We run mine-clearance drills for small navies, and two schools want to start as soon as we have a vehicle. I need a wire-guided underwater vehicle that a ship's crew can pilot from on board: out to a sonar contact, a live look at it, and an inert training weight set down beside it. The weight is part of the job. It must be reusable, about 127 kg on deck and 60 to 70 kg in the water. There will be no live loads. We'll build about 25 vehicles a year, and the first few must work without waiting for costly tooling.

It has to work at 120 m, up to 400 m from the ship, for 20 minutes at a time, and make at least 4 knots. The pilot will be busy with the picture, so the vehicle should hold its own height, with its underside 0.5 to 2 m off the bed. The view must reach from level to 50 degrees down. If the link or the power fails, it must come up by itself with the weight still aboard. The weight must not be able to drop while people stand round it on deck.

Stowage allows 3.0 m length and 1.3 m width, and the ship's crane allows 800 kg ready to dive. The crane hook has a 28 mm throat, and a rolling ship can snatch at twice the weight. Our deck supply is 32 V. Plan on 4.3 kW with everything running, and on charging overnight without opening anything that keeps the sea out. It lives outdoors in salt water, from -10 to 45 °C. I'd like the build cost under 150,000 euros including the weight, so spend on what the crew will notice.

---

**What the sea and the crane ask**

At 120 m the sea presses with 1,025 × 9.81 × 120 = 1.21 MPa. The vehicle comes to about 700 kg, with some 25 kg of oil and cables on top, so a 2 g snatch on the crane is 725 × 9.81 × 2 = 14.2 kN. The training weight pulls 1,250 N in air. The run takes 4,300 W / 32 V = 134 A for a third of an hour, or 45 Ah.

**Steering and holding height**

A single stern propeller with rudders would be cheaper, but it can't turn a vehicle that stands still beside a contact. Two propellers, 864 mm apart, steer by unequal thrust. All six tail fins are then fixed plates.

A vertical thruster could hold the height. It would need another motor, drive and seal, and its wash would stir up silt in front of the camera. A weighted rope does the job without power. The vehicle floats with about 12 kg of lift, and fifteen steel beads weigh about 24 kg in water, so it sinks until half of them lie on the bed. The load's belly then stands about 1.4 m up. Each bead is 74 mm long and weighs about 1.6 kg in water, so a kilogram of trim error moves the vehicle only 46 mm.

**The battery and the hull round it**

Sixteen lead-acid cells give 32 V and 145 Ah, of which a run uses 31 %. Lithium would be lighter, but in this hull much of the saved mass would return as ballast, and it costs more. The cells' centre lies 35 mm below the hull's axis, which helps to keep the vehicle upright. The price is hydrogen: catalysts and a relief valve guard the closed hull, and a sensor stops the charger.

The hull is 550 mm across with a 10 mm wall. The corners of the tray's feet pass at a radius of 221 mm inside frames bored to 232 mm. Hoop stress is 1.21 × 275 / 10 = 33 MPa. Four frames divide a 1,230 mm shell into bays of 255 mm or less against buckling, and also carry the battery rails and cable looms.

Nose and tail come off at two O-ring joints. The sea pushes each joint shut with π × 256.5² × 1.21 = 250 kN, so the spigot's tip bears on a shoulder in the socket, at about 32 MPa. Six M8 locks only keep the joint closed.

**Propellers driven in oil**

Each 256 mm propeller takes an estimated 12 N m at 1,500 rpm, which a direct-drive motor rated at 12 N m and 30 N m peak supplies without gears. The peak puts 16 × 30,000 / (π × 20³) = 19 MPa into the 20 mm shaft seat, before the keyway's notch. The propellers are of opposite hand, so their torques cancel.

A dry motor pod would put 12 bar across a turning seal. These pods are filled with oil, and a spring-loaded piston on a rolling diaphragm keeps it 0.1 to 0.3 bar above the sea. The piston moves 28 mm each way over a mean diameter of 125 mm, which is 0.34 l each way for the oil's expansion. Two ball bearings beside the propeller take the thrust; the third floats. Rings and guards keep rope and weed out.

**Carrying the weight and letting go**

The weight hangs by one eye on a 16 mm pin, drawn up against four soft buffers. In a snatch the pin carries 2 × 1,250 + 4 × 105 = 2,900 N over about 48 mm between bushes, or 87 MPa in bending. In water it carries about 1,050 N. With friction of 0.2 at both eye and bushes it needs about 420 N to draw, and the actuator gives 1,500 N. On deck a safety pin locks it through the far cheek.

A second pin holds a 9 kg steel ballast and the rope together. On deck it has a safety pin too, through the fore cradle frame, because ballast and beads could also fall on someone's feet. One lanyard draws both safety pins when the vehicle hangs outboard. The crew counts two before lowering away, since a lock left in would keep the vehicle down. Dropping both gives about 20 kg of lift with the load aboard. That actuator has a backup battery, and runs two minutes after the link is lost. If the electronics are dead too, a link in the rope dissolves after about six hours. To lay the load, the ballast pin runs first so that the rope's bridle opens before the weight falls. Each laying therefore costs a ballast and a rope unless they are recovered.

**The camera forward, the wire aft**

The camera tilts from 10 degrees above level to 60 below, behind a flat 22 mm acrylic window that faces 25 degrees down. Water bends the line of sight there: behind a window that faced 40 degrees down, a level camera would look 11 degrees below level. Holding it takes at most 0.5 × 9.81 × 0.03 = 0.15 N m; the worm gearmotor gives 1.5 and locks itself.

Wire pays out on the way home as well, so 400 m of reach at 120 m depth needs 2 × √(400² + 120²) = 835 m. The bobbin holds 1,000 m. Its wire runs through a straight tube to the top fin and leaves about a metre behind the propellers.

Inside, three looms pass through grommets in the frames. Each motor's three cores and sensor lead cross to the pod through a penetrator and a gland.

**Making twenty-five a year**

Dies for a cast hull would never pay at this volume. Shells are rolled from 5052-H32 plate; nose and tail are spun over formers. Joint rings are machined after welding, because their radial play is only 0.15 mm. Most of the pods' round parts are turned from 6061-T6. The pylons are sand cast in A356 with a cable way at each end, so one pattern serves both sides. The propellers are investment cast, because their twisted blades would take long to mill. The nylon pod noses come from powder without a mould. The fairing is vacuum formed in ASA, with 10 degrees of draft to leave its tool.

Motors, drives, cells, seals, actuators, camera and connectors are bought.

**Assembly, charging and service**

The welded hull comes first, then the pods, built on the bench up to the compensator and bolted on with four M12 screws each. The battery slides in from the front onto two dowels; then come the shelves, nose and tail, the cradle, bobbin, floats and fairing, and last the ballast, weight and rope. To reach the battery later, the nose and fore shelf must come out.

The charging socket is under the unsealed tail cap. Meanwhile air is blown through the hull by two hoses on self-closing couplings. Plain vent plugs would have to come out for this, and they keep the sea out. Up to eight 1 kg discs on each of four studs set the trim in a tank.

**Check against the brief**

- Length 2.72 m of 3.0 m and width 1.15 m of 1.3 m: met. Mass about 725 kg of 800 kg: to be weighed, as oil and cables are estimated.
- Training weight: about 128 kg on deck and 64 kg in water by its volume; to be weighed. Its reuse is missed: it can be used again once it is brought up from the bed, but nothing on the vehicle does that. It needs a pop-up float with over 120 m of hauling line; their size has to be worked out, and their effect on trim and on the 64 kg in water, which has only 4 kg to spare.
- 120 m: to be tested. The flat tail end is the weak spot, at 0.75 × 1.21 × (83 / 10)² = 63 MPa with a fixed rim; 5052 softened by welding yields near 90. With a rim free to turn it would be 103 MPa, so the end must first be calculated with its cone, and thickened if need be.
- 20 minutes: 45 of 145 Ah; to be tested at -10 °C.
- 4.3 kW: not met until the controller has a power cap, which isn't in the model yet. At full speed the shafts take 3.77 kW, the lamp 0.25 and the electronics about 0.06, so without a cap motors and drives would have to reach nearly 95 % efficiency. The controller must hold the drives' input to 4.3 - 0.31 = 3.99 kW, which costs some speed.
- 4 knots: to be tested with the drives capped.
- 400 m reach: met in wire length, with 165 m spare on a straight run; the picture's quality over 1,000 m of wire is to be tested.
- View: met. The camera tilts 35 degrees either way from the window's own direction, which in water becomes asin(sin 35° / 1.33) = 25.5°. The picture's centre therefore runs from half a degree above level to 50.5 degrees down.
- Height: 1.4 m at rest; to be tested under way, where the dragged rope pulls the vehicle lower.
- Coming up by itself: to be tested.
- Weight secure on deck: met while its safety pin is in, which bears 17 kN against the actuator's 1.5. The second safety pin does the same for ballast and rope. If the weight or the ballast comes back aboard, its pin must go in again before the vehicle swings inboard; how the crew reaches it is still open.
- Crane: the 22 mm lifting bar fits the hook's 28 mm throat. Its stress is estimated at up to 175 MPa, close to the yield of 316 stainless. The bar and the plate welded to it are therefore of duplex steel 1.4462, which yields at 450 MPa, 2.6 times that stress; to be tested, with a proof lift for every unit. The aluminium beam under it, taken alone, reaches 7,100 × 35 / 2,530 = 98 MPa at its bolt holes, close to welds that leave about 90. It must be made thicker than its 20 mm before release.
- Overnight charge: met once the charger is there. 145 Ah / 30 A = 4.8 h plus the final taper fits the night. The hose couplings shut themselves when the hoses come off, and are tight against 30 bar from outside as the relief valve is. A charger must go with each vehicle and raise the deck's 32 V to about 39 V, because sixteen cells charge at 2.4 V each and a diode takes its share.
- -10 to 45 °C: the oil's stroke allows for it; the whole vehicle is to be tested.
- Salt water: paint and four zinc anodes protect the aluminium; how long they last is to be worked out.
- First units without costly tooling: mostly patterns and formers; not costed.
- Cost: not costed; it must be added up against the 150,000 euros. Lead cells, fixed fins, the rope in place of a thruster, and rolled or spun skins serve it.

The model that follows doesn't yet have the weight's pop-up float and hauling line, the safety pins' lanyard, the controller's power cap, the charger or the ship's console. They must be in before the first drill.

design.py (build123d, millimetres) builds the pieces and their assembly, and ends with product, the parts list, where each made piece names the folder of its shop programs. Its other words: bodies: what moves as one, the first standing still; joins: how the copies of a body hold; joints: a tree, each at 0 in the pose drawn; after: joints that move first; loose: taken away before the rest moves; cables: drawn only; order: each copy with the way it comes from, and how far; show: about six seconds of the product at work; stands: false if it is held, hung or bolted down; carries: the load of its use; yearly: how many are made in a year; spec: the ratings, loads, sizes and flows of such a product; drives: what moves each axis; tools: tool points with their payload; balances: it walks, flies, swims or balances. Part 1 of 5:

FILE: design.py
import math
from collections import namedtuple
from functools import cache

from build123d import *


# Stations (x) count forward from the lifting bail, heights (z) up from the hull's axis,
# and angles round the hull from port (+y) over the top.

# ---------------------------------------------------------------- hull
AXIS_Z = 2710
HULL_R = 275
HULL_WALL = 10
NOSE_X = 1230
FRONT_SEAM, GIRTH_SEAM, REAR_SEAM, TAIL_SEAM, SEAM_GAP = 715, 190, -605, -1030, 1
TAIL_X, TAIL_R = -1450, 91  # the tail's flat end, and the cone's radius there
TAIL_ANGLE, TAIL_BLEND, TAIL_CORNER = 16, 800, 30
CAP_L, CAP_LIP, CAP_WALL, CAP_CORNER = 40, 7, 4, 12
CAP_POSTS, CAP_POST_D, CAP_POST_CIRCLE = 4, 16, 60
TAIL_BOSS_R, TAIL_BOSSES = 38, {"charge": 135, "vent": 315}  # between the cap's posts
SOCKET_L, SOCKET_PLATE = 90, 25
SPIGOT_L, SPIGOT_LAP, SPIGOT_PLATE = 78, 30, 25  # its tip bears on a shoulder in the socket, which takes the sea's end load
LOCK_BORE, SEAL_BORE, JOINT_STEP, JOINT_PLAY = 260, 256.5, 44, 0.15  # radii of the stepped joint
HULL_SEALS, HULL_RING, HULL_CORD, HULL_GROOVE_R, HULL_GROOVE_W = (57.5, 68.5), 495, 5, 252.5, 6.4  # the rings are stretched 2 % onto their grooves
LOCKS, LOCK_Z, LOCK_D, LOCK_DEPTH, LOCK_SEAT = 6, 35, 38, 3, 5
CLOCK_ANGLE, CLOCK_Z, CLOCK_PIN, CLOCK_PROUD, CLOCK_WAY_L = 30, 34.5, (10, 16), 3, 40  # a dowel clocks each joint before its O-rings bite
PRY_W, PRY_DEPTH = 20, 3  # notches for a lever at crown and keel
HANDLE_ANGLE, HANDLE_D, HANDLE_L = 36, 24, 30  # tapped bosses in the nose take its carrying handles
WELD_PLAY = 0.2  # frames and spigots are dressed to this play in the shell as it was rolled
FRAME_XS, FRAME_T, FRAME_BORE, LIMBER_R = (-365, -115, 115, 365), 10, 232, 10
SIDE_LOOM_R, UPPER_LOOM_R, LOOM_SPREAD, EAR_D, GROMMET = 185, 208, 12.5, 60, (32, 40, 48, 2.2)  # bore, hole, flange and its thickness
DECK_Z, RAIL_Y, RAIL_W, RAIL_H, RAIL_XS = -200, 65, 30, 20, (-640, 720)
BOSS_D, BOSS_L, BOSS_PROUD, FITTING_THREAD = 44, 20, 1, 20
BOSSES = {"wire": (-270, 72), "load": (-60, 302), "ballast": (-60, 238), "relief": (280, 90), "flasher": (410, 90), "isolator": (450, 55), "lamp": (540, 302),  # station, angle
          "purge": (540, 238)}  # reached from below, in the cradle's nose; air blown in here leaves by the tail's coupling
CROWN_NOTCH_R, CROWN_HOLE_R, CROWN_THREAD = 6, 246, 12  # hydrogen runs along the crown to catalysts, sensor and relief valve
DEPTH_SENSOR_LEAN = 18  # forward of upright, on the nose
BAND_X, BAND_W, BAND_T = -15, 120, 2  # bonded strips
UPPER_BAND, LOWER_BAND = (-2, 72), (-46, -28)  # angles above level
EYE_ANGLE, EYE_L, EYE_H, EYE_T, EYE_HOLE = -37, 48, 36, 8, 20
SIDE_COVER_X, SIDE_COVER_D = 430, 100  # to starboard, level with the axis

# ---------------------------------------------------------------- tail fins
FIN_X, FIN_T, FIN_SPAN = -1416, 8, 345  # trailing edge
FIN_ROOT, FIN_TIP, FIN_CORNER = 337, 215, 14  # chords
SIDE_FINS = (45, 135, 225, 315)
TOW_HOLE_D, TOW_HOLE, TOW_GROMMET = 18, (40, 300), (14, 18, 23, 1.5)
PINGER_D, PINGER_L, PINGER_OFF, PINGER_FROM = 34, 150, 27, 22
CLAMP_AT, CLAMP_T, CLAMP_OD, CLAMP_W, CLAMP_GRIP = (48, 146), 10, 44, 25, 14

# ---------------------------------------------------------------- fairing, bail and signal wire
FAIRING_BASE, FAIRING_TOP, FAIRING_WALL = 225, 505, 3
FAIRING_HALF, FAIRING_DRAFT, FAIRING_SHOULDER = 148, 10, 85
FAIRING_FRONT, FAIRING_BACK = 399, -170  # ends of its parallel part
FAIRING_SLOPE_X, FAIRING_SLOPE_R, FAIRING_GAP = -215, 380, 3
FAIRING_STUD_X = 180
BAIL_SLOT, PAD_RIM, PAD_T = (192, 26), 12, 8
TUBE_SLOT_X, TUBE_SLOT_W = -485, 22
BAIL_D, BAIL_FEET, BAIL_KNEE, BAIL_LEAN, BAIL_R, BAIL_FOOT_Z, BAIL_THREAD = 22, 80, 520, 30, 44, 425, 38  # under 175 MPa in a snatch of 2 g
BAIL_PLATE = (220, 56, 10)  # welded to both legs, it keeps their bending out of the threads
BEAM_L, BEAM_W, BEAM_T, BEAM_Z = 400, 50, 20, 460
POST_X, POST_BASE, POST_T, WEB_T = 115, 200, 20, 10
MOUNT_D, MOUNT_H, MOUNT_STUD = 30, 20, 20  # rubber mounts and buffers
WIRE_Z, WIRE_TUBE_D, WIRE_TUBE_WALL, WIRE_TUBE_XS = 378, 16, 3, (-1385, -380)
WIRE_THROAT_R, TUBE_POST_X, TUBE_POST_W = 4, -405, 40  # the tube is bonded in the fairlead and slides in its post
BOBBIN_X, BOBBIN_D, BOBBIN_L, BOBBIN_FLANGE, BOBBIN_FLANGE_T, BOBBIN_FUNNEL = -335, 150, 200, 180, 9.5, 40
SADDLE_XS, SADDLE_R, SADDLE_T, BOBBIN_PIN_R, BOBBIN_PIN_ANGLE = (-335, -220), 92, 10, 83, 60  # two pins out, and the bobbin slides out to starboard
FAIRLEAD_X, FAIRLEAD_L, FAIRLEAD_D, FAIRLEAD_FOOT = -1345, 110, 44, (62, 28, 56)
FAIRLEAD_SCREWS = ((-1360, 332), (-1392, 332))
FLASHER_D, FLASHER_TOP = 36, 540
FLOATS, FLOAT_T, FLOAT_INNER, FLOAT_FOOT_GAP, FLOAT_GAP = (3, 4), 70, (20, 38), 8, 4  # foam slabs a side, dressed to fit between the posts, and ahead of them: their lift carries the trim weights
FLOAT_RODS, FLOAT_ROD_XS = ((60, 335), (40, 385)), (-100, 425)  # screwed through the fore post

# ---------------------------------------------------------------- pods
POD_REACH, POD_DROOP = 447, 15  # from the hull's axis, degrees below level
POD_R, POD_WALL = 100, 8
POD_SEAM, POD_FRONT = -127, 340
POD_LOCK_BORE, POD_SEAL_BORE, POD_STEP, POD_SPIGOT = 94.5, 93, 28, 57
POD_SCREW_Z, POD_BAND_W, BUCKLE_ANGLE = 14, 28, 36  # the buckle lies just above the pylon
POD_GROOVE, POD_GROOVE_R, POD_RING, POD_CORD, POD_PLAY = (38, 5.4), 90, 177, 4, 0.1
# Filling: one pump draws a vacuum at the upper oil hole and at a bung in the spring cap, so that the diaphragm is never pressed from the sea's side, and oil runs in
# by the check valve in the lower hole. With the upper plug set and the bung out, 0.34 l more is pumped in; the valve holds it while the hose makes way for the lower plug.
OIL_PLUG_Z, OIL_PLUG_ANGLES, OIL_VALVE_L, OIL_VALVE_DEPTH = 100, (120, 240), 10, 13
POD_TAIL_L, POD_TAIL_ARC, POD_TAIL_BORE = 273, 760, 70
BEARING_Z = 195  # aft of the seam
BEARING_BORE, BEARING_OD, BEARING_W = 25, 52, 15  # 6205
SEAL_FLANGE_R, SEAL_FLANGE_T, SEAL_SCREWS, SEAL_ROOM, SEAL_SEAT, SEAL_RING = 46, 8, 36, 43, (40, 8), (36, 6.5)
SEAL_GROOVE, SEAL_GROOVE_R, SEAL_RING_BORE, SEAL_CORD = (6, 3.4), 24, 47, 2.5
HOUSING_L, HOUSING_R, HOUSING_FLANGE_R, HOUSING_FLANGE_T, HOUSING_SCREWS = 245, 75, 89, 10, 82
STATOR_Z, STATOR_D, STATOR_BORE, STACK, WINDING, AIR_GAP = 50, 130, 74, 140, 22, 0.8
SHIELD_T, SHIELD_SPIGOT, SHIELD_SCREWS, SHIELD_WAYS, SHIELD_WAY_D = 10, 17, 70, 45, 22
TERMINALS, TERMINAL_EAR = (30, 76, 28), 6  # the motor's terminal block faces the hand hole in the bulkhead
SHAFT_D, ROTOR_BORE, PROP_BORE, SHAFT_THREAD, SHAFT_TIP = 35, 30, 20, 16, 168
SEAL_HEAD_L, SEAL_SHIM = 23, (25, 35, 1)  # fitted length of the shaft seal, and the DIN 988 ring behind it
CIRCLIP_T, CIRCLIP_GROOVE_D, CIRCLIP_GROOVE_W = 1.2, 23.9, 1.3  # DIN 471, 25
ROTOR_KEY, PROP_KEY = (8, 7, 50, 4), (6, 6, 32, 3.5)  # DIN 6885 A: width, height, length, depth in the shaft
PROP_X, HUB_D, HUB_L, BLADES, BLADE_EDGE, BLADE_ROOT = -412, 72, 50, 4, 2.5, 2
ROOT_PITCH, TIP_PITCH = 180, 150  # takes about 12 N m at 1500 rpm and 5 knots
BLADE_ROWS = ((26, 34, 12), (48, 56, 10), (72, 86, 8), (96, 100, 6.5), (114, 82, 5), (123, 56, 4), (128, 26, 3.2))  # radius, width, thickness
RING_X, RING_L, RING_R, RING_WALL = -395, 102, 143, 10
STRUTS, STRUT_T, STRUT_ROOT, STRUT_LAP = (90, 210, 330), 6, -325, 14
GUARD_T, GUARD_BAR, GUARD_MESH = 4, 2, 22
BULKHEAD_T, BULKHEAD_PLUG, BULKHEAD_SPIGOT, BULKHEAD_SPIGOT_R, BULKHEAD_RECESS, BULKHEAD_FLOOR = 10, 18, 24, 94.6, 84, -2
# The compensator stands at mid stroke. 28 each way is 0.34 l, which covers the oil from -10 to 60 C; the spring holds it 0.1 to 0.3 bar above the sea
BLADDER_R, BLADDER_T, BLADDER_FOLD, BLADDER_FLANGE, BLADDER_SCREWS = 65, 1, 20, (82, 2), 75
PISTON_R, PISTON_L, PISTON_HEAD, PISTON_WALL, PISTON_STROKE = 60, 35, 6, 4, 28
HAND_HOLE_R, LIP_T = 52, 5  # a lip in the bulkhead stops the piston at the empty end of its stroke
OIL_SPRING_D, OIL_SPRING_WIRE, OIL_SPRING_FITTED, OIL_SPRING_FREE, SPRING_CAP_WALL, SPRING_CAP_FLANGE = 65, 5, 75, 130, 4, 6
POD_NOSE_WALL, POD_NOSE_SCREW_Z, POD_VENT_D, POD_VENT_Y = 5, 13, 6, 84
POD_NOSE_ROWS = ((0, 100, -100, 100), (20, 100, -100, 100), (38, 99, -98, 100), (56, 95, -88, 100), (74, 88, -66, 100), (92, 78, -38, 101),
                 (110, 65, -8, 102), (126, 52, 20, 103), (140, 38, 44, 103), (149, 26, 60, 101), (155, 14, 72, 96), (157, 5, 80, 89))  # along, half width, bottom, top
PYLON_X, PYLON_L, PYLON_HALF, PYLON_PARTING, PYLON_GAP, PYLON_WALL, PYLON_VENT_D = 75, 388, 56, 12, 2.5, 16, 8
TONGUE, TONGUE_SCREWS, TONGUE_PITCH, TONGUE_SCREW_Z, PYLON_GRIP = (240, 30, 45), 4, 60, 44, 26  # the pod is bolted by its tongue into a milled rebate
POD_CABLE_X, CABLE_BOSS_D, CABLE_BOSS_L, CABLE_THREAD, CABLE_WAY_D, POD_CABLE_D = 255, 56, 24, (36, 2), 70, 24

# ---------------------------------------------------------------- cradle, hooks and loads
SKIRT_Y, SKIRT_T, SKIRT_BOTTOM = 190, 6, -460
CRADLE_SEAM, SKIRT_BEND_X, SKIRT_R, SKIRT_ANGLE = 450, -50, 1600, 17
DRAIN_D, STARBOARD_DRAIN, PORT_DRAIN = 12, (-200, -442), (30, -430)
SKIRT_SCREW_HOLE, SKIRT_SLOT_L, ROPE_NOTCH = 11, 30, (20, 24)  # the slots take up the scatter of the welded frames
CRADLE_FRAME_XS, PLATE_T, CRADLE_LEG, CRADLE_LEG_Z = (402, 460), 20, 39, -372
FRONT_SCREW_ZS, AFT_SCREW_ZS = (-263, -350), (-300, -345)
STAY_ANGLE, STAY_W, STAY_BOTTOM = 12.5, 35, -362  # the stay meets the skirt so far round its bend
CHIN_BOTTOM_X, CHIN_RAKE, CHIN_BEND = 560, 34, 60
LAMP_Z, LAMP_D, LAMP_L, LAMP_FLANGE, LAMP_SCREWS = -372, 84, 70, 116, 51
HOOK_Z, HOOK_PIN_D, HOOK_GAP, HOOK_STROKE, HOOK_SCREW_Y = -303, 16, 38, 62, 34
HOOK_BLOCK, HOOK_PILOT, HOOK_BUSH = (90, 50, 30), (25, 6), (18, 10)  # two bushes behind the gap carry the pin all through its stroke
SAFETY_PIN_D, SAFETY_PIN_AT, SAFETY_PIN_L = 6, 14, 250  # one locks each release pin in its far plate until the vehicle is clear of the deck
SAFETY_WINDOW = (80, 20, 5)  # two in each cradle frame leave a hub as wide as a hook cheek, behind which the safety pin's detent snaps
HOOK_D, HOOK_L, HOOK_FLANGE, CHEEK_W = 46, 190, (86, 44, 8), 120
EYE_SEAT_Z, EYE_RISE = -336, 26  # DIN 580 M12
LOAD_X, LOAD_Z, LOAD_R, LOAD_WALL = -15, -475, 165, 20
LOAD_FRONT, LOAD_NOSE, LOAD_TAPER, LOAD_BACK, LOAD_BACK_R = 423, 150, -170, -437, 98  # from its eye
LOAD_BAND, LOAD_MOUTH, LOAD_SCREWS, LOAD_COVER_T = (-15, 30, 3), 51, 82, 8
LOAD_BORE, LOAD_SPIGOT, LOAD_RING, LOAD_CORD, LOAD_GROOVE, LOAD_GROOVE_R = 110, 18, 100, 5, (7, 6.4), 51  # the cover seals in the bored mouth
PLUG_SEAT_D, PLUG_THREAD, PLUG_PITCH, PLUG_L = 68, 36, 3, 58  # closes the core's print
PAD_XS, PAD_YS, BUFFER_Y, ANODE_AT, ANODE = (-210, 200), (45, 112), 62, (90, -286), (40, 14)
BUFFER_H, BUFFER_SQUEEZE = 30, 3  # soft buffers take up the scatter of the load's cast flat, and need no setting
BALLAST_X, BALLAST = 416, (80, 280, 50)  # between the legs of the cradle frames, and clear of the load's nose as it falls
BALLAST_EYE_X, HOOK_PEG = 444, 15  # the bridle's eyes hang behind the ballast's, and are slipped on while the pin stands so far out

# ---------------------------------------------------------------- guide rope
ROPE_D, BRIDLE_Z, LINK_D, LINK_L = 6, -1220, 14, 60  # the bridle's legs meet at a link that the sea eats through
LINK_EYE_R, LINK_WIRE_R, LOOP_BORE = 7, 2, 30
BRIDLE_TUBE_D, BRIDLE_TUBE_WALL, BRIDLE_TUBE_MOUTH, BRIDLE_TUBE_X, BRIDLE_TUBE_ANGLE = 25, 3, 2.5, 0, -57  # behind each skirt, from its notch to the ballast's hook
BEADS, BEAD_D, BEAD_L, BEAD_CORNER, BEAD_BORE = 15, 72, 74, 28, 8.5  # 24 kg in water, laid on the seabed bead by bead, against the vehicle's 12 kg of lift
GUIDE_LINE_D, GUIDE_EYE_Z, GUIDE_TAIL, KNOT_D, TAIL_KNOT_Z = 8, 1310, 130, 20, 55  # heights above the deck; the tail hangs below the lowest bead
GUIDE_SLEEVE_D, GUIDE_SLEEVE_T, GUIDE_SLEEVE_ENDS, GUIDE_SLEEVE_CORNERS = 85, 1.5, (24, 35), (12, 35)  # lower and upper end, beyond the beads; the room at the top lets the string bend

# ---------------------------------------------------------------- inside
BATTERY_X, CELLS, CELL, CELL_POST = 58, 16, (65, 198, 310), (50, 20, 8)  # so placed, the vehicle floats and hangs level
# Trim: four studs, just inside the hull's two joints, take up to eight 1 kg discs each. Their sum sets the lift, and their share fore and aft the pitch.
TRIM_XS, TRIM_COUNTS, TRIM_R, TRIM_ANGLE, TRIM_SEAT_W = (570, -540), (3, 2), 192, -36, 60  # the seats' faces, and the discs on each stud in water of 1.025
TRIM_D, TRIM_T, TRIM_STUD_L = 80, 25, 240
TRAY_T, TRAY_W, TRAY_H, TRAY_END, END_T, END_NOTCH = 4, 214, 150, 42, 12, (144, 30)
SKIDS, SKID, SKID_KEEL = 4, (60, 190, 6), 10  # the tray slides on these, and their keels run between the rails
STOP_W, STOP_TOP, STOP_PIN_AT, STOP_PIN, CHAIR_W = 230, -130, (84, 40), (12, 30), 220  # the battery runs onto two dowels aft, and is screwed down over a chair in front
STOP_PIN_SEAT = 11.98  # a press fit for the ISO 2338 m6 dowels, which have nothing behind them
HOLD_Y, HOLD_ANGLE, LINK_W, LINK_T = 86, (31, 100), 22, 3  # the hold-downs bow less than 0.6 under the foam
COVER_T, COVER_W, COVER_H, COVER_BEND, COVER_VENT_D = 2, 140, 34, 4, 8
FUSE_REACH, FUSE_PITCH, FUSE_BLOCK, FUSE_H = 50, 30, 26, 21  # a twin holder: main fuse, then charging fuse
TAPE_W, TAPE_T, TAPE_GAP = 20, 6, 4  # foam over the cells, at their sides and at their ends, squeezed by a third
SHELF_T, SHELF_W, SHELF_H = 3, 200, 24
FORE_SHELF, AFT_SHELF = (630, 1040), (-795, -535)
FORE_RAIL_SCREWS, AFT_RAIL_SCREWS = (645, 700), (-550, -620)
BOARD_X, BOARD, BOARD_HOLE_INSET, STANDOFF_L = 775, (100, 160, 1.6), 5, 12
BOARD_PLUGS = {"leak": (-43, -60), "ballast": (-43, -43), "backup": (-43, -26), "drives": (-43, -9), "sense": (-43, 9), "contactor": (-43, 25), "flasher": (-43, 41), "load": (-43, 58),
               "supply": (43, -58), "link": (43, -38), "tilt": (43, -18), "pot": (43, -2), "depth": (43, 16), "relay": (43, 33), "gyro": (43, 52)}
Unit = namedtuple("Unit", "places size screws")  # middles on the deck, case, fixing holes from its middle
UNITS = {"modem": Unit([(868, -36)], (70, 108, 36), [(-25, -44), (25, 44)]),
         "gyro": Unit([(868, 57)], (66, 66, 70), [(-24, -24), (24, 24)]),
         "converter": Unit([(944, -26)], (64, 124, 34), [(-24, -52), (24, 52)]),
         "relay": Unit([(944, 66)], (58, 45, 26), [(-24, 0), (24, 0)]),
         "backup": Unit([(-594, 0)], (110, 56, 56), [(-44, 0), (44, 0)]),
         "branch": Unit([(-585, 64)], (44, 58, 26), [(-15, -23), (15, -23)]),
         "contactor": Unit([(-688, 46)], (60, 76, 66), [(0, -30), (0, 30)]),
         "shunt": Unit([(-688, -46)], (36, 80, 30), [(0, -32), (0, 32)]),
         "charge": Unit([(-760, 0)], (50, 96, 34), [(0, -38), (0, 38)])}
DRIVE_X, DRIVE_ANGLE, DRIVE, DRIVE_FLANGE_T, DRIVE_SCREWS, DRIVE_PAD = -470, 22, (170, 86, 48), 6, (79, 30), (180, 90, 20)  # on pads that lead their heat into the hull's wall
PORT_ANGLE, PORT_D, PORT_FACE, PORT_L = 25, 150, 265, 36  # the camera port: degrees down, its face from the nose's centre
WINDOW_D, WINDOW_T, APERTURE, RETAINER_T, RETAINER_SCREWS = 120, 22, 100, 3, 68
WINDOW_PLAY, WINDOW_GROOVE, WINDOW_GROOVE_R, WINDOW_CORD = 0.25, (12, 4), 62.4, 3
PIVOT_REACH, CAMERA_D, CAMERA_ENDS, CAMERA_RANGE = 205, 44, (-85, 28), (-10, 60)
YOKE, STOP_R, BRACKET_Y, BRACKET_FOOT, BRACKET_SCREWS = (60, 64, 26), 23, 34, (985, 1035, 30), (993, 1012)
GEARBOX_HOLES, POT_HOLES = ((-25, -9), (-25, 9), (8, -9), (8, 9)), ((-13, 0), (13, 0))

# ---------------------------------------------------------------- standard sizes
PITCH = {3: 0.5, 4: 0.7, 5: 0.8, 6: 1, 8: 1.25, 10: 1.5, 12: 1.75, 16: 2, 20: 2.5, 22: 2.5}
CLEARANCE = {3: 3.4, 4: 4.5, 5: 5.5, 6: 6.6, 8: 9, 12: 13.5, 22: 24}
KEY_FLATS = {3: 2.5, 4: 3, 5: 4, 6: 5, 8: 6, 12: 10}
CAP_HEAD = {3: 5.5, 4: 7, 5: 8.5, 6: 10, 8: 13, 12: 18}
BUTTON_HEAD = {4: 7.6, 5: 9.5, 6: 10.5, 8: 14}
NUT_FLATS = {5: 8, 8: 13, 12: 18, 16: 24, 22: 34}
DRILL_POINT = 0.3  # length of a 118 degree point, in diameters
LEAD_L = 2  # length of the 30 degree lead-ins for O-rings
BALL_LOCK_PIN_D = 6  # pin diameter
BALL_LOCK_PIN_GRIP = 20  # grip length, shoulder to balls
BALL_LOCK_PIN_TIP = 7  # length past the grip
BALL_LOCK_PIN_BALL = 2.2  # ball diameter
BALL_LOCK_PIN_OVER = 7  # across the balls, locked
BALL_LOCK_PIN_SHOULDER = 10  # shoulder diameter
BALL_LOCK_PIN_ST = 2  # shoulder thickness
BALL_LOCK_PIN_HL = 32  # handle length
BALL_LOCK_PIN_HW = 12  # handle width
BALL_LOCK_PIN_HH = 13  # handle height
BALL_LOCK_PIN_BUTTON = 6  # button diameter
BALL_LOCK_PIN_TRAVEL = 2.5  # button travel


# ================================================================ helpers
def sin(degrees):
    return math.sin(math.radians(degrees))


def cos(degrees):
    return math.cos(math.radians(degrees))


def tan(degrees):
    return math.tan(math.radians(degrees))


def polar(r, angle):
    return r * cos(angle), r * sin(angle)


def ring_of(count, first=0):
    return [first + 360 * k / count for k in range(count)]


def path(points):
    """Lines through points (x, y); a third number rounds that corner."""
    spots = [Vector(*p[:2]) for p in points]
    edges, here = [], spots[0]
    for k in range(1, len(spots)):
        start = end = spots[k]
        if len(points[k]) > 2:
            back, on = (spots[k - 1] - spots[k]).normalized(), (spots[k + 1] - spots[k]).normalized()
            half, radius = back.get_angle(on) / 2, points[k][2]
            start, end = spots[k] + back * (radius / tan(half)), spots[k] + on * (radius / tan(half))
            middle = spots[k] + (back + on).normalized() * (radius / sin(half) - radius)
        if (start - here).length > 1e-4:
            edges.append(Edge.make_line(here, start))
            here = start
        if len(points[k]) > 2:
            edges.append(Edge.make_three_point_arc(here, middle, end))
        here = end
    return edges


def outline(points, plane=Plane.XY):
    """The face inside a closed path, looking along the plane's normal."""
    face = Face(Wire(path([*points, points[0]])))
    return plane * (face if face.normal_at().Z > 0 else -face)


def beside(points, t):
    """The path that runs t to the left of this one."""
    spots, out = [Vector(*p[:2]) for p in points], []
    ways = [(b - a).normalized() for a, b in zip(spots, spots[1:])]
    for k, spot in enumerate(spots):
        a, b = ways[max(k - 1, 0)], ways[min(k, len(ways) - 1)]
        moved = spot + Vector(-a.Y - b.Y, a.X + b.X) * (t / (1 + a.dot(b)))
        out.append((moved.X, moved.Y, *[r - math.copysign(t, a.cross(b).Z) for r in points[k][2:]]))
    return out


def strip(points, t):
    """The section of a sheet whose right-hand face follows the path."""
    return [*points, *beside(points, t)[::-1]]


def section(*points):
    """A half section (radius, height) to revolve about z."""
    return outline(points, Plane.XZ)


def annulus(r0, r1, z0, z1):
    return section((r0, z0), (r1, z0), (r1, z1), (r0, z1))


Hole = namedtuple("Hole", "at along d depth tap thread pitch sink ream", defaults=(0, 0, 0, 0, 0))
UP, DOWN = (0, 0, 1), (0, 0, -1)


def tapped(at, along, size, thread, pitch=0):
    pitch = pitch or PITCH[size]
    return Hole(at, along, round(size - pitch + 0.01, 1), thread + 2 * pitch, size, thread, pitch)


def countersunk(at, along, size, depth):
    return Hole(at, along, CLEARANCE[size], depth, sink=round(2.24 * size + 0.5, 1))


def reamed(at, along, d, depth):
    return Hole(at, along, round(d - 0.2, 1), depth, ream=d)


def inward(r, angle, z):
    """Place and direction of a hole that is drilled toward the z axis."""
    return (*polar(r, angle), z), (*polar(-1, angle), 0)


def drill(holes):
    """Cuts the holes from the part that is being built."""
    for hole in holes:
        r, mouth = hole.d / 2, (hole.ream or hole.tap or hole.d) / 2
        points = [(0, 1), (0, -hole.depth - DRILL_POINT * hole.d), (r, -hole.depth)]
        if hole.tap:
            points += [(r, -hole.thread), (mouth, -hole.thread)]
        if hole.ream:
            points += [(mouth, -hole.depth)]
        points += [(mouth, mouth - hole.sink / 2), (hole.sink / 2 + 1, 1)] if hole.sink else [(mouth, 1)]
        add(seat(hole) * Solid.revolve(section(*points), 360, Axis.Z), mode=Mode.SUBTRACT)


def seat(hole, lift=0):
    """Where a screw stands in a hole: z points out of the work."""
    return Location(Plane(hole.at, z_dir=-Vector(hole.along))) * Pos(0, 0, lift)


def hull_z(y, r=HULL_R):
    return math.sqrt(r * r - y * y)


HULL = Pos(0, 0, AXIS_Z)
STARBOARD, PORT = -1, 1
SIDES = (STARBOARD, PORT)
MID = (Align.CENTER, Align.CENTER, Align.MIN)


def fore(x, y=0, z=0):
    """A frame at that place whose z points to the nose; its x is to port and its y up."""
    return Location(Plane((x, y, z), x_dir=(0, 1, 0), z_dir=(1, 0, 0)))


def aft(x, y=0, z=0):
    return Location(Plane((x, y, z), x_dir=(0, 1, 0), z_dir=(-1, 0, 0)))


def outward(x, angle, r=0):
    """A frame on the hull whose z points away from the axis."""
    return Rot(angle - 90, 0, 0) * Pos(x, 0, r)


def edgewise(x, angle, t):
    """The frame of a plate that stands out from the axis, along its own y."""
    return Rot(angle, 0, 0) * Pos(x, 0, -t / 2)


def side_angle(side, above_level):
    return above_level if side == PORT else 180 - above_level


# ================================================================ pressure hull
NOSE_L = NOSE_X - FRONT_SEAM - SEAM_GAP
NOSE_SKIN = [(0, 0), (HULL_R, 0, HULL_R), (HULL_R, NOSE_L)]


def nose_hole(down, d):
    """A hole square to the nose's sphere, so many degrees below the hull's axis."""
    return Hole((0, HULL_R * sin(down), HULL_R * (1 - cos(down))), (0, -sin(down), cos(down)), d, 3 * HULL_WALL)


HANDLE_HOLES = [Hole((side * HULL_R * sin(HANDLE_ANGLE), 0, HULL_R * (1 - cos(HANDLE_ANGLE))), (-side * sin(HANDLE_ANGLE), 0, cos(HANDLE_ANGLE)), HANDLE_D + 0.2, 2 * HULL_WALL) for side in SIDES]
NOSE_HOLES = [nose_hole(PORT_ANGLE, PORT_D), nose_hole(DEPTH_SENSOR_LEAN - 90, BOSS_D), *HANDLE_HOLES]


def make_nose():
    with BuildPart() as nose:
        revolve(section(*strip(NOSE_SKIN, HULL_WALL)), Axis.Z)
        drill(NOSE_HOLES)
    return nose.part


HANDLE_THREAD = tapped((0, 0, 0), DOWN, 12, 18)


def make_handle_boss():
    with BuildPart() as boss:
        Cylinder(HANDLE_D / 2, HANDLE_L, align=(Align.CENTER, Align.CENTER, Align.MAX))
        drill([HANDLE_THREAD])
    return boss.part


MIDDLE_SHELL, FORE_SHELL = (REAR_SEAM + SEAM_GAP, GIRTH_SEAM), (GIRTH_SEAM, FRONT_SEAM - SOCKET_L)
SHELL_L = FORE_SHELL[1] - MIDDLE_SHELL[0]
SHELL_HOLES = [*(Hole(*inward(HULL_R, angle, x), BOSS_D, HULL_WALL + 3) for x, angle in BOSSES.values()),
               *(Hole(*inward(HULL_R, side_angle(side, -POD_DROOP), POD_CABLE_X), CABLE_BOSS_D, HULL_WALL + 4) for side in SIDES)]


def shell_holes(x0, x1):
    return [hole for hole in SHELL_HOLES if x0 < hole.at[2] < x1]


def shell(x0, x1):
    """A course of the hull between two stations."""
    with BuildPart() as course:
        revolve(annulus(HULL_R - HULL_WALL, HULL_R, x0, x1), Axis.Z)
        drill(shell_holes(x0, x1))
    return course.part


def make_middle_shell():
    return shell(*MIDDLE_SHELL)


def make_fore_shell():
    return shell(*FORE_SHELL)


TAIL_L = REAR_SEAM - SOCKET_L - TAIL_X
TAIL_SKIN = [(0, 0), (TAIL_R, 0, TAIL_CORNER), (HULL_R, (HULL_R - TAIL_R) / tan(TAIL_ANGLE), TAIL_BLEND), (HULL_R, TAIL_L)]
TAIL_HOLES = [Hole((*polar(TAIL_BOSS_R, a), 0), UP, BOSS_D, HULL_WALL + 3) for a in TAIL_BOSSES.values()]


def tail_radius(x):
    return TAIL_R + (x - TAIL_X) * tan(TAIL_ANGLE)


TAIL_SEAM_AT = (tail_radius(TAIL_SEAM), TAIL_SEAM - TAIL_X)
TAIL_CONE_SKIN = [*TAIL_SKIN[:2], TAIL_SEAM_AT]
TAIL_SHELL_SKIN = [TAIL_SEAM_AT, *TAIL_SKIN[2:]]
TAIL_SHELL_END = TAIL_SEAM_AT[1] + HULL_WALL * sin(TAIL_ANGLE)


def make_tail_cone():
    with BuildPart() as tail:
        revolve(section(*strip(TAIL_CONE_SKIN, HULL_WALL)), Axis.Z)
        drill(TAIL_HOLES)
    return tail.part


def make_tail_shell():  # the blend from the cone to the socket ring; its small end is faced flat, which opens a groove for the weld
    with BuildPart() as course:
        revolve(section(*strip(TAIL_SHELL_SKIN, HULL_WALL)), Axis.Z)
        split(bisect_by=Plane.XY.offset(TAIL_SHELL_END))
    return course.part


CAP_SKIN = [(0, 0), (tail_radius(TAIL_X - CAP_L), 0, CAP_CORNER), (tail_radius(TAIL_X + CAP_LIP), CAP_L + CAP_LIP)]
CAP_HOLES = [Hole((*polar(CAP_POST_CIRCLE, a), 0), UP, CLEARANCE[6], CAP_WALL + 1) for a in ring_of(CAP_POSTS)]


def make_tail_cap():
    with BuildPart() as cap:
        revolve(section(*strip(CAP_SKIN, CAP_WALL)), Axis.Z)
        drill(CAP_HOLES)
    return cap.part


CAP_POST_L = CAP_L - CAP_WALL
CAP_POST_HOLE = tapped((0, 0, CAP_POST_L), DOWN, 6, 14)


def make_cap_post():
    with BuildPart() as post:
        Cylinder(CAP_POST_D / 2, CAP_POST_L, align=MID)
        drill([CAP_POST_HOLE])
    return post.part


LOCK_POCKETS = [Hole(*inward(HULL_R, a, LOCK_Z), LOCK_D, LOCK_DEPTH) for a in ring_of(LOCKS)]
SOCKET_HOLES = LOCK_POCKETS + [Hole(h.at, h.along, CLEARANCE[8], SOCKET_PLATE) for h in LOCK_POCKETS]
JOINT_LEAD = (LOCK_BORE - SEAL_BORE) / tan(30)
CLOCK_WAY = Rot(0, 0, CLOCK_ANGLE) * Pos(LOCK_BORE + CLOCK_PROUD - 5, 0) * SlotCenterToCenter(10, CLOCK_PIN[0] + 0.2)


def make_socket_ring():
    bore = HULL_R - SOCKET_PLATE
    with BuildPart() as ring:
        revolve(section((LOCK_BORE + 1, 0), (HULL_R, 0), (HULL_R, SOCKET_L), (bore, SOCKET_L), (bore, SPIGOT_L), (SEAL_BORE, SPIGOT_L), (SEAL_BORE, JOINT_STEP + JOINT_LEAD),
                        (LOCK_BORE, JOINT_STEP), (LOCK_BORE, 1)), Axis.Z)
        extrude(CLOCK_WAY, CLOCK_WAY_L, mode=Mode.SUBTRACT)
        Box(PRY_W, 3 * HULL_R, PRY_DEPTH, align=MID, mode=Mode.SUBTRACT)
        drill(SOCKET_HOLES)
    return ring.part


SPIGOT_R = HULL_R - HULL_WALL - WELD_PLAY
CLOCK_HOLE = reamed(*inward(LOCK_BORE - JOINT_PLAY, CLOCK_ANGLE, CLOCK_Z), CLOCK_PIN[0], CLOCK_PIN[1] - CLOCK_PROUD)
SPIGOT_HOLES = [*(tapped(*inward(LOCK_BORE - JOINT_PLAY, a, LOCK_Z), 8, 12) for a in ring_of(LOCKS)), CLOCK_HOLE]


def make_spigot_ring():
    lock, seal, bore = LOCK_BORE - JOINT_PLAY, SEAL_BORE - JOINT_PLAY, SPIGOT_R - SPIGOT_PLATE
    with BuildPart() as ring:
        revolve(section((bore, -SPIGOT_LAP), (SPIGOT_R, -SPIGOT_LAP), (SPIGOT_R, -SEAM_GAP), (lock, -SEAM_GAP), (lock, JOINT_STEP - 1), (seal, JOINT_STEP - 1),
                        (seal, SPIGOT_L - 1.5), (seal - 1.5, SPIGOT_L), (bore, SPIGOT_L)), Axis.Z)
        for z in HULL_SEALS:
            revolve(annulus(HULL_GROOVE_R, HULL_R, z - HULL_GROOVE_W / 2, z + HULL_GROOVE_W / 2), Axis.Z, mode=Mode.SUBTRACT)
        drill(SPIGOT_HOLES)
    return ring.part


def pocket_floor(r):
    return -LOCK_DEPTH - DRILL_POINT * (LOCK_D - 2 * r)


CUP_R, CUP_BORE, CUP_RECESS, CUP_TOP = LOCK_D / 2 - 0.2, 4.25, 8, -1


def make_lock_cup():
    with BuildPart() as cup:
        revolve(section((CUP_BORE, pocket_floor(5)), (5, pocket_floor(5)), (CUP_R, pocket_floor(CUP_R)), (CUP_R, CUP_TOP), (CUP_RECESS, CUP_TOP),
                        (CUP_RECESS, -LOCK_SEAT), (CUP_BORE, -LOCK_SEAT)), Axis.Z)
    return cup.part


UPPER = 0
LOOMS = {**{side: (SIDE_LOOM_R, side_angle(side, -POD_DROOP)) for side in SIDES}, UPPER: (UPPER_LOOM_R, BOSSES["isolator"][1])}  # radius and angle of the ears that carry the cables
FRAME_R = HULL_R - HULL_WALL - WELD_PLAY
CROWN_HOLE = tapped((0, CROWN_HOLE_R, FRAME_T), DOWN, CROWN_THREAD, FRAME_T + 4)


def make_hull_frame():
    with BuildPart() as frame:
        with BuildSketch():
            Circle(FRAME_R)
            with BuildSketch(mode=Mode.SUBTRACT):
                Circle(FRAME_BORE)
                with Locations((0, DECK_Z - RAIL_H)):
                    Rectangle(2 * HULL_R, HULL_R, align=(Align.CENTER, Align.MAX), mode=Mode.SUBTRACT)  # ledge for the rails
                    Rectangle(2 * (RAIL_Y + WELD_PLAY) + RAIL_W, RAIL_H, align=(Align.CENTER, Align.MIN))
            for r, angle in LOOMS.values():
                SlotCenterPoint(polar((r + FRAME_BORE) / 2, angle), polar(r, angle), EAR_D)
                with Locations(polar(r, angle)):
                    Circle(GROMMET[1] / 2, mode=Mode.SUBTRACT)
            with Locations((0, HULL_WALL - HULL_R)):
                Circle(LIMBER_R, mode=Mode.SUBTRACT)  # lets a leak run to the probe
            with Locations((0, HULL_R - HULL_WALL)):
                Circle(CROWN_NOTCH_R, mode=Mode.SUBTRACT)
        extrude(amount=FRAME_T)
        drill([CROWN_HOLE])
    return frame.part


def floor_plate(width, top):
    """A plate across the bottom of the hull, up to a height."""
    with BuildSketch() as plate:
        Circle(FRAME_R)
        with Locations((0, top)):
            RectangleRounded(width, HULL_R, 8, align=(Align.CENTER, Align.MAX), mode=Mode.INTERSECT)
        with Locations((0, HULL_WALL - HULL_R)):
            Circle(LIMBER_R, mode=Mode.SUBTRACT)
    return plate.sketch


def make_rail_chair():
    with BuildPart() as chair:
        with BuildSketch():
            add(floor_plate(CHAIR_W, DECK_Z))
            with Locations((0, DECK_Z - RAIL_H)):
                Rectangle(2 * (RAIL_Y + WELD_PLAY) + RAIL_W, 2 * RAIL_H, align=(Align.CENTER, Align.MIN), mode=Mode.SUBTRACT)
        extrude(amount=FRAME_T)
    return chair.part


STOP_HOLES = [reamed((side * STOP_PIN_AT[0], DECK_Z + SKID[2] + TRAY_T + STOP_PIN_AT[1], PLATE_T), DOWN, STOP_PIN_SEAT, PLATE_T + 2) for side in SIDES]


def make_battery_stop():
    with BuildPart() as stop:
        with BuildSketch():
            add(floor_plate(STOP_W, STOP_TOP))
            with Locations(*[(side * RAIL_Y, DECK_Z - RAIL_H / 2) for side in SIDES]):
                Rectangle(RAIL_W + 2 * WELD_PLAY, RAIL_H + 2 * WELD_PLAY, mode=Mode.SUBTRACT)
        extrude(amount=PLATE_T)
        drill(STOP_HOLES)
    return stop.part


TRIM_HOLE = tapped((0, TRIM_R, PLATE_T), DOWN, 12, PLATE_T + 4)
TRIM_BORE = Hole((0, 0, TRIM_T), DOWN, CLEARANCE[12], TRIM_T + 1)


def make_trim_seat():
    with BuildPart() as ear:
        with BuildSketch():
            SlotCenterPoint((0, HULL_R), (0, TRIM_R), TRIM_SEAT_W)
            Circle(FRAME_R, mode=Mode.INTERSECT)
        extrude(amount=PLATE_T)
        drill([TRIM_HOLE])
    return ear.part


def make_trim_weight():
    with BuildPart() as disc:
        Cylinder(TRIM_D / 2, TRIM_T, align=MID)
        drill([TRIM_BORE])
    return disc.part


DRIVE_SPOTS = [(u * DRIVE_SCREWS[0], v * DRIVE_SCREWS[1]) for u in SIDES for v in SIDES]
DRIVE_HOLES = [tapped((*at, DRIVE_PAD[2]), DOWN, 5, 13) for at in DRIVE_SPOTS]


def make_drive_pad():  # welded to the wall along both its long edges
    with BuildPart() as pad:
        Box(*DRIVE_PAD, align=MID)
        drill(DRIVE_HOLES)
    return pad.part


PACK_L = CELLS * CELL[0] + 2 * TAPE_GAP
TRAY_XS = (-PACK_L / 2 - END_T, PACK_L / 2 + TRAY_END)
TRAY_SCREW_INSET, TRAY_SCREW_HOLE = 14, 11
TRAY_SCREW_X = TRAY_XS[1] - TRAY_SCREW_INSET
RAIL_SCREW_XS = (*AFT_RAIL_SCREWS, BATTERY_X + TRAY_SCREW_X, *FORE_RAIL_SCREWS)
RAIL_HOLES = [tapped((x, 0, 0), DOWN, 8, RAIL_H + 3) for x in RAIL_SCREW_XS]


def make_rail():
    with BuildPart() as rail:
        with Locations((RAIL_XS[0], 0, 0)):
            Box(RAIL_XS[1] - RAIL_XS[0], RAIL_W, RAIL_H, align=(Align.MIN, Align.CENTER, Align.MAX))
        drill(RAIL_HOLES)
    return rail.part


BOSS_HOLE = tapped((0, 0, 0), DOWN, FITTING_THREAD, BOSS_L + 4, 1.5)


def boss_outside(d, length):
    """A boss that is welded into a hole of that diameter, from its inner end to its face."""
    r = d / 2 - WELD_PLAY
    return [(r - 1, -length), (r, 1 - length), (r, 0)]


def boss(d, length, hole):
    with BuildPart() as piece:
        revolve(section((0, -length), *boss_outside(d, length), (0, 0)), Axis.Z)
        drill([hole])
    return piece.part


def make_hull_boss():
    return boss(BOSS_D, BOSS_L, BOSS_HOLE)


CABLE_BOSS_HOLE = tapped((0, 0, 0), DOWN, CABLE_THREAD[0], CABLE_BOSS_L + 5, CABLE_THREAD[1])


def make_cable_boss():
    return boss(CABLE_BOSS_D, CABLE_BOSS_L, CABLE_BOSS_HOLE)


def band(angles):
    """A length of the band round the hull, even about its own x."""
    sweep = angles[1] - angles[0]
    with BuildPart() as piece:
        revolve(annulus(HULL_R, HULL_R + BAND_T, -BAND_W / 2, BAND_W / 2).rotate(Axis.Z, -sweep / 2), Axis.Z, sweep)
    return piece.part


def make_upper_band():
    return band(UPPER_BAND)


EYE_WINDOW = (EYE_T + 16, EYE_L + 16, 5)


def make_lower_band():
    with BuildPart() as piece:
        add(band(LOWER_BAND))
        with BuildSketch(Plane.YZ):
            RectangleRounded(*EYE_WINDOW)
        extrude(amount=2 * HULL_R, mode=Mode.SUBTRACT)
    return piece.part


def make_side_cover():  # about the hull's axis, facing along x
    with BuildPart() as cover:
        with BuildSketch(Plane.YZ):
            Circle(SIDE_COVER_D / 2)
        extrude(amount=2 * HULL_R)
        revolve(annulus(HULL_R, HULL_R + BAND_T, -SIDE_COVER_D, SIDE_COVER_D).rotate(Axis.Z, -45), Axis.Z, 90, mode=Mode.INTERSECT)
    return cover.part


def make_rope_eye():
    with BuildPart() as eye:
        with BuildSketch():
            add(outline([(-EYE_L / 2, 0), (EYE_L / 2, 0), (20, EYE_H, 17), (-20, EYE_H, 17)]))
            with Locations((0, EYE_H / 2)):
                Circle(EYE_HOLE / 2, mode=Mode.SUBTRACT)
        extrude(amount=EYE_T)
    return eye.part


# ================================================================ fins
FIN_HEEL, FIN_TOE = (0, tail_radius(FIN_X)), (FIN_ROOT, tail_radius(FIN_X + FIN_ROOT))
FIN_SWEEP = math.degrees(math.atan2(FIN_SPAN - FIN_TOE[1], FIN_TIP - FIN_TOE[0]))  # direction of the leading edge
FIN_OUTLINE = [FIN_HEEL, FIN_TOE, (FIN_TIP, FIN_SPAN, FIN_CORNER), (0, FIN_SPAN, FIN_CORNER)]


def on_leading_edge(along, off):
    return FIN_TOE[0] + along * cos(FIN_SWEEP) + off * sin(FIN_SWEEP), FIN_TOE[1] + along * sin(FIN_SWEEP) - off * cos(FIN_SWEEP)


def make_side_fin():
    with BuildPart() as fin:
        extrude(outline(FIN_OUTLINE), FIN_T)
    return fin.part


TOP_FIN_HOLES = [Hole((*at, FIN_T), DOWN, CLEARANCE[5], FIN_T + 1) for at in [*((x - FIN_X, z) for x, z in FAIRLEAD_SCREWS), *(on_leading_edge(s, -CLAMP_GRIP) for s in CLAMP_AT)]]


def make_top_fin():
    with BuildPart() as fin:
        with BuildSketch():
            add(outline(FIN_OUTLINE))
            with Locations(TOW_HOLE):
                Circle(TOW_HOLE_D / 2, mode=Mode.SUBTRACT)
        extrude(amount=FIN_T)
        drill(TOP_FIN_HOLES)
    return fin.part


def make_keel_fin():
    toe = FIN_ROOT + 25
    with BuildPart() as fin:
        with BuildSketch():
            add(outline([FIN_HEEL, (toe, tail_radius(FIN_X + toe)), (300, 280, FIN_CORNER), (263, 289, FIN_CORNER), (220, FIN_SPAN, FIN_CORNER), FIN_OUTLINE[-1]]))
            with Locations((22, FIN_SPAN - 21), (196, FIN_SPAN - 21)):
                Circle(TOW_HOLE_D / 2, mode=Mode.SUBTRACT)  # for the steadying lines
        extrude(amount=FIN_T)
    return fin.part


CLAMP_SCREW_YS, CLAMP_SLIT = (-PINGER_D / 2 - 5.2, -PINGER_OFF - CLAMP_GRIP), 2  # one screw pinches the pinger, one the fin
CLAMP_HOLES = [Hole((CLAMP_W / 2, y, CLAMP_T / 2), (-1, 0, 0), CLEARANCE[4], CLAMP_W / 2 - 1) for y in CLAMP_SCREW_YS]
CLAMP_THREADS = [tapped((-CLAMP_W / 2, y, CLAMP_T / 2), (1, 0, 0), 4, CLAMP_W / 2 + 1) for y in CLAMP_SCREW_YS]


def make_pinger_clamp():
    with BuildPart() as clamp:
        with BuildSketch():
            Circle(CLAMP_OD / 2)
            RectangleRounded(CLAMP_W, 9 - CLAMP_SCREW_YS[1], 2, align=(Align.CENTER, Align.MAX))
            Circle(PINGER_D / 2 + 0.03, mode=Mode.SUBTRACT)
            Rectangle(CLAMP_SLIT, 2 * CLAMP_OD, align=(Align.CENTER, Align.MAX), mode=Mode.SUBTRACT)
            with Locations((0, 0.3 - PINGER_OFF)):
                Rectangle(FIN_T + 0.4, CLAMP_OD, align=(Align.CENTER, Align.MAX), mode=Mode.SUBTRACT)
        extrude(amount=CLAMP_T)
        drill(CLAMP_HOLES + CLAMP_THREADS)
    return clamp.part


def make_fairlead():
    r, socket = FAIRLEAD_D / 2, FAIRLEAD_X - WIRE_TUBE_XS[0]
    length, width, depth = FAIRLEAD_FOOT
    with BuildPart() as fairlead:
        revolve(outline([(0, 0), (0, r - 2, 4), (-length, r - 2, 3), (-length, r - 6), (-length - 14, r - 6), (-length - 14, r, 3), (-FAIRLEAD_L, r, 5), (-FAIRLEAD_L, 0)]), Axis.X)
        with BuildSketch(Plane.XZ):
            with Locations((-length / 2, -depth / 2)):
                RectangleRounded(length - 2, depth, 5)
        extrude(amount=width / 2, both=True)
        revolve(outline([(1, 0), (1, WIRE_TUBE_D / 2 + 1.2), (-1, WIRE_TUBE_D / 2 + 0.2), (-socket, WIRE_TUBE_D / 2 + 0.2), (-socket, WIRE_TUBE_D / 2 - 2),
                         (-socket - 6, WIRE_THROAT_R), (12 - FAIRLEAD_L, WIRE_THROAT_R, 30), (-1 - FAIRLEAD_L, 16), (-1 - FAIRLEAD_L, 0)]), Axis.X, mode=Mode.SUBTRACT)  # socket of the tube, and the bell mouth
        with Locations((0, 0, FIN_SPAN - WIRE_Z + 0.3)):
            Box(3 * FAIRLEAD_L, FIN_T + 0.3, depth, align=(Align.CENTER, Align.CENTER, Align.MAX), mode=Mode.SUBTRACT)
        with Locations(*[(x - FAIRLEAD_X, 0, z - WIRE_Z) for x, z in FAIRLEAD_SCREWS]):
            Cylinder(CLEARANCE[5] / 2 + 0.15, 2 * width, rotation=(90, 0, 0), mode=Mode.SUBTRACT)
    return fairlead.part


def make_wire_tube():
    with BuildPart() as tube:
        revolve(annulus(WIRE_TUBE_D / 2 - WIRE_TUBE_WALL, WIRE_TUBE_D / 2, 0, WIRE_TUBE_XS[1] - WIRE_TUBE_XS[0]), Axis.Z)
    return tube.part

# ================================================================ lifting gear and fairing
POST_HOLES = [tapped((side * y, z, POST_T), DOWN, 8, POST_T + 3) for side in SIDES for y, z in FLOAT_RODS]


def make_lifting_post():
    foot = hull_z(POST_BASE / 2)
    with BuildPart() as post:
        with BuildSketch():
            add(outline([(-POST_BASE / 2, foot), (POST_BASE / 2, foot), (POST_BASE / 2, foot + 20), (BEAM_W / 2, BEAM_Z), (-BEAM_W / 2, BEAM_Z), (-POST_BASE / 2, foot + 20)]))
            Circle(HULL_R, mode=Mode.SUBTRACT)
            with Locations((-48, HULL_R + 25), (48, HULL_R + 25)):
                Circle(14, mode=Mode.SUBTRACT)  # lets the water run out
        extrude(amount=POST_T)
        drill(POST_HOLES)
    return post.part


def make_lifting_web():
    half, height = POST_X - POST_T / 2, 70
    with BuildPart() as web:
        extrude(outline([(-half, 0), (half, 0), (half, height + 30), (half - 40, height, 20), (40 - half, height, 20), (-half, height + 30)]), WEB_T)
    return web.part


BEAM_HOLES = [tapped((side * FAIRING_STUD_X, 0, BEAM_T), DOWN, 8, BEAM_T + 3) for side in SIDES]


def make_lifting_beam():
    with BuildPart() as beam:
        with BuildSketch():
            RectangleRounded(BEAM_L, BEAM_W + 12, 15)
            with Locations((-BAIL_FEET, 0), (BAIL_FEET, 0)):
                Circle(CLEARANCE[BAIL_D] / 2, mode=Mode.SUBTRACT)
        extrude(amount=BEAM_T)
        drill(BEAM_HOLES)
    return beam.part


BAIL_LINE = [(-BAIL_FEET, 0), (-BAIL_FEET, BAIL_KNEE - BAIL_FOOT_Z, BAIL_R), (0, BAIL_KNEE - BAIL_FOOT_Z + BAIL_FEET / tan(BAIL_LEAN), BAIL_R), (BAIL_FEET, BAIL_KNEE - BAIL_FOOT_Z, BAIL_R), (BAIL_FEET, 0)]


def make_bail():
    with BuildPart() as bail:
        with BuildSketch():
            with Locations((-BAIL_FEET, 0)):
                Circle(BAIL_D / 2)
        sweep(path=Plane.XZ * Wire(path(BAIL_LINE)))
    return bail.part


def make_bail_plate():
    with BuildPart() as plate:
        with BuildSketch():
            RectangleRounded(*BAIL_PLATE[:2], 15)
            with GridLocations(2 * BAIL_FEET, 0, 2, 1):
                Circle(BAIL_D / 2 + WELD_PLAY, mode=Mode.SUBTRACT)
        extrude(amount=BAIL_PLATE[2])
    return plate.part


def fairing_level(z, inset):
    """Half width and length of the back slope at a height, on the skin that lies inset within the outer one."""
    lean = FAIRING_SHOULDER * tan((90 - FAIRING_DRAFT) / 2)
    flat = FAIRING_HALF - (FAIRING_TOP - FAIRING_BASE) * tan(FAIRING_DRAFT) - lean
    radius, above = FAIRING_SHOULDER - inset, z - FAIRING_TOP + FAIRING_SHOULDER
    round_part = above > radius * sin(FAIRING_DRAFT)
    half = flat + (math.sqrt(max(radius ** 2 - above ** 2, 0)) if round_part else radius / cos(FAIRING_DRAFT) - above * tan(FAIRING_DRAFT))
    back = math.sqrt(max((FAIRING_SLOPE_R - inset) ** 2 - (z - FAIRING_TOP + FAIRING_SLOPE_R) ** 2, 0))
    return half, FAIRING_BACK - FAIRING_SLOPE_X + back


@cache
def fairing_body(inset, bottom=FAIRING_BASE, levels=16):
    """The fairing as a solid, from its flat top down to a level."""
    top, wires = FAIRING_TOP - inset, []
    for k in range(levels + 1):
        z = top - (top - bottom) * (1 - cos(90 * k / levels))
        half, back = fairing_level(z, inset)
        a, b = (FAIRING_FRONT, -half, z), (FAIRING_FRONT, half, z)
        wires.append(Wire([Edge.make_three_point_arc(a, (FAIRING_FRONT + half, 0, z), b), Edge.make_line(b, (FAIRING_BACK, half, z)),
                           Edge.make_ellipse(back, half, Plane((FAIRING_BACK, 0, z)), 90, 270), Edge.make_line((FAIRING_BACK, -half, z), a)]))
    return Solid.make_loft(wires)


FAIRING_HOLES = [(BOSSES["flasher"][0], FLASHER_D + 4), (-FAIRING_STUD_X, 10), (FAIRING_STUD_X, 10)]


def make_fairing():
    with BuildPart() as fairing:
        add(fairing_body(0))
        add(fairing_body(FAIRING_WALL, FAIRING_BASE - 2), mode=Mode.SUBTRACT)
        Cylinder(HULL_R + FAIRING_GAP, 2 * NOSE_X, rotation=(0, 90, 0), mode=Mode.SUBTRACT)
        with BuildSketch(Plane.XY.offset(FAIRING_BASE)):
            SlotOverall(*BAIL_SLOT)
            with Locations((TUBE_SLOT_X - 60, 0)):
                SlotCenterToCenter(120, TUBE_SLOT_W)
            for x, d in FAIRING_HOLES:
                with Locations((x, 0)):
                    Circle(d / 2)
        extrude(amount=FAIRING_TOP, mode=Mode.SUBTRACT)
    return fairing.part


FLOAT_HOLES = [Hole((*at, FLOAT_T), DOWN, 8.5, FLOAT_T + 1) for at in FLOAT_RODS]


def make_float():
    inset = FAIRING_WALL + FLOAT_GAP
    half, top = fairing_level(FAIRING_BASE, inset)[0], FAIRING_TOP - inset
    with BuildPart() as slab:
        with BuildSketch():
            add(outline([(0, FAIRING_BASE), (half, FAIRING_BASE), (half - (top - FAIRING_BASE) * tan(FAIRING_DRAFT), top, FAIRING_SHOULDER - inset), (0, top)]))
            add(outline([(0, HULL_R), (FLOAT_INNER[0], HULL_R), (FLOAT_INNER[1], FAIRING_TOP), (0, FAIRING_TOP)]), mode=Mode.SUBTRACT)  # clears the lifting gear
            Circle(HULL_R + FLOAT_FOOT_GAP, mode=Mode.SUBTRACT)
        extrude(amount=FLOAT_T)
        drill(FLOAT_HOLES)
    return slab.part


def make_slot_pad():
    with BuildPart() as pad:
        with BuildSketch():
            SlotOverall(BAIL_SLOT[0] + 2 * PAD_RIM, BAIL_SLOT[1] + 2 * PAD_RIM)
            SlotOverall(*BAIL_SLOT, mode=Mode.SUBTRACT)
        extrude(amount=PAD_T)
    return pad.part


BOBBIN_HOLES = [Hole((*polar(BOBBIN_PIN_R, side * BOBBIN_PIN_ANGLE), 0), UP, BALL_LOCK_PIN_D + 0.1, SADDLE_T + 1) for side in SIDES]


def make_bobbin_saddle():
    seat_r = BOBBIN_D / 2 + 0.2
    with BuildPart() as saddle:
        with BuildSketch():
            Circle(SADDLE_R)
            Rectangle(2 * SADDLE_R, WIRE_Z / 2, align=(Align.CENTER, Align.MAX))
            with Locations((0, -WIRE_Z)):
                Circle(HULL_R, mode=Mode.SUBTRACT)
            Circle(seat_r, mode=Mode.SUBTRACT)
            with Locations((0, -seat_r)):
                Rectangle(BOBBIN_D, 2 * BOBBIN_D, align=(Align.MAX, Align.MIN), mode=Mode.SUBTRACT)
        extrude(amount=SADDLE_T)
        drill(BOBBIN_HOLES)
    return saddle.part


def make_tube_post():
    with BuildPart() as post:
        with BuildSketch():
            SlotCenterPoint((0, -WIRE_Z / 2), (0, 0), TUBE_POST_W)
            with Locations((0, -WIRE_Z)):
                Circle(HULL_R, mode=Mode.SUBTRACT)
            Circle(WIRE_TUBE_D / 2 + 0.4, mode=Mode.SUBTRACT)
        extrude(amount=SADDLE_T)
    return post.part


# ================================================================ pods
POD_AXIS = POD_REACH - HULL_R  # above the hull's skin
PYLON_DEPTH = 8  # its flanks reach so far below the crown of the hull
PYLON_SIDE = [(PYLON_HALF - 2, -PYLON_DEPTH), (PYLON_HALF, PYLON_PARTING), (PYLON_HALF - 2, 66, 90), (PYLON_HALF - 19, 90)]
TONGUE_Z = POD_AXIS - POD_R - TONGUE[2]
TONGUE_XS = [TONGUE_PITCH * (k - (TONGUE_SCREWS - 1) / 2) for k in range(TONGUE_SCREWS)]
CABLE_WAY_XS = [side * (POD_CABLE_X - PYLON_X) for side in SIDES]  # one at each end, so that the pylon serves either side
PYLON_POCKETS = [(PYLON_PARTING + 1, TONGUE[1] / 2 - 10), (TONGUE_Z + 33, TONGUE[1] / 2 + 11)]  # floor and upper side; the second clears the tongue's weld
REBATE_W, SCREW_SINK_D = 20, 20
PYLON_HOLES = [Hole((x, TONGUE[1] / 2 + PYLON_GRIP, TONGUE_SCREW_Z), (0, -1, 0), CLEARANCE[12], PYLON_GRIP + 1) for x in TONGUE_XS]
PYLON_VENTS = [Hole((x, PYLON_HALF, TONGUE_SCREW_Z), (0, -1, 0), PYLON_VENT_D, PYLON_HALF - CABLE_WAY_D / 2 + 3) for x in CABLE_WAY_XS]  # let the air out of the cable ways
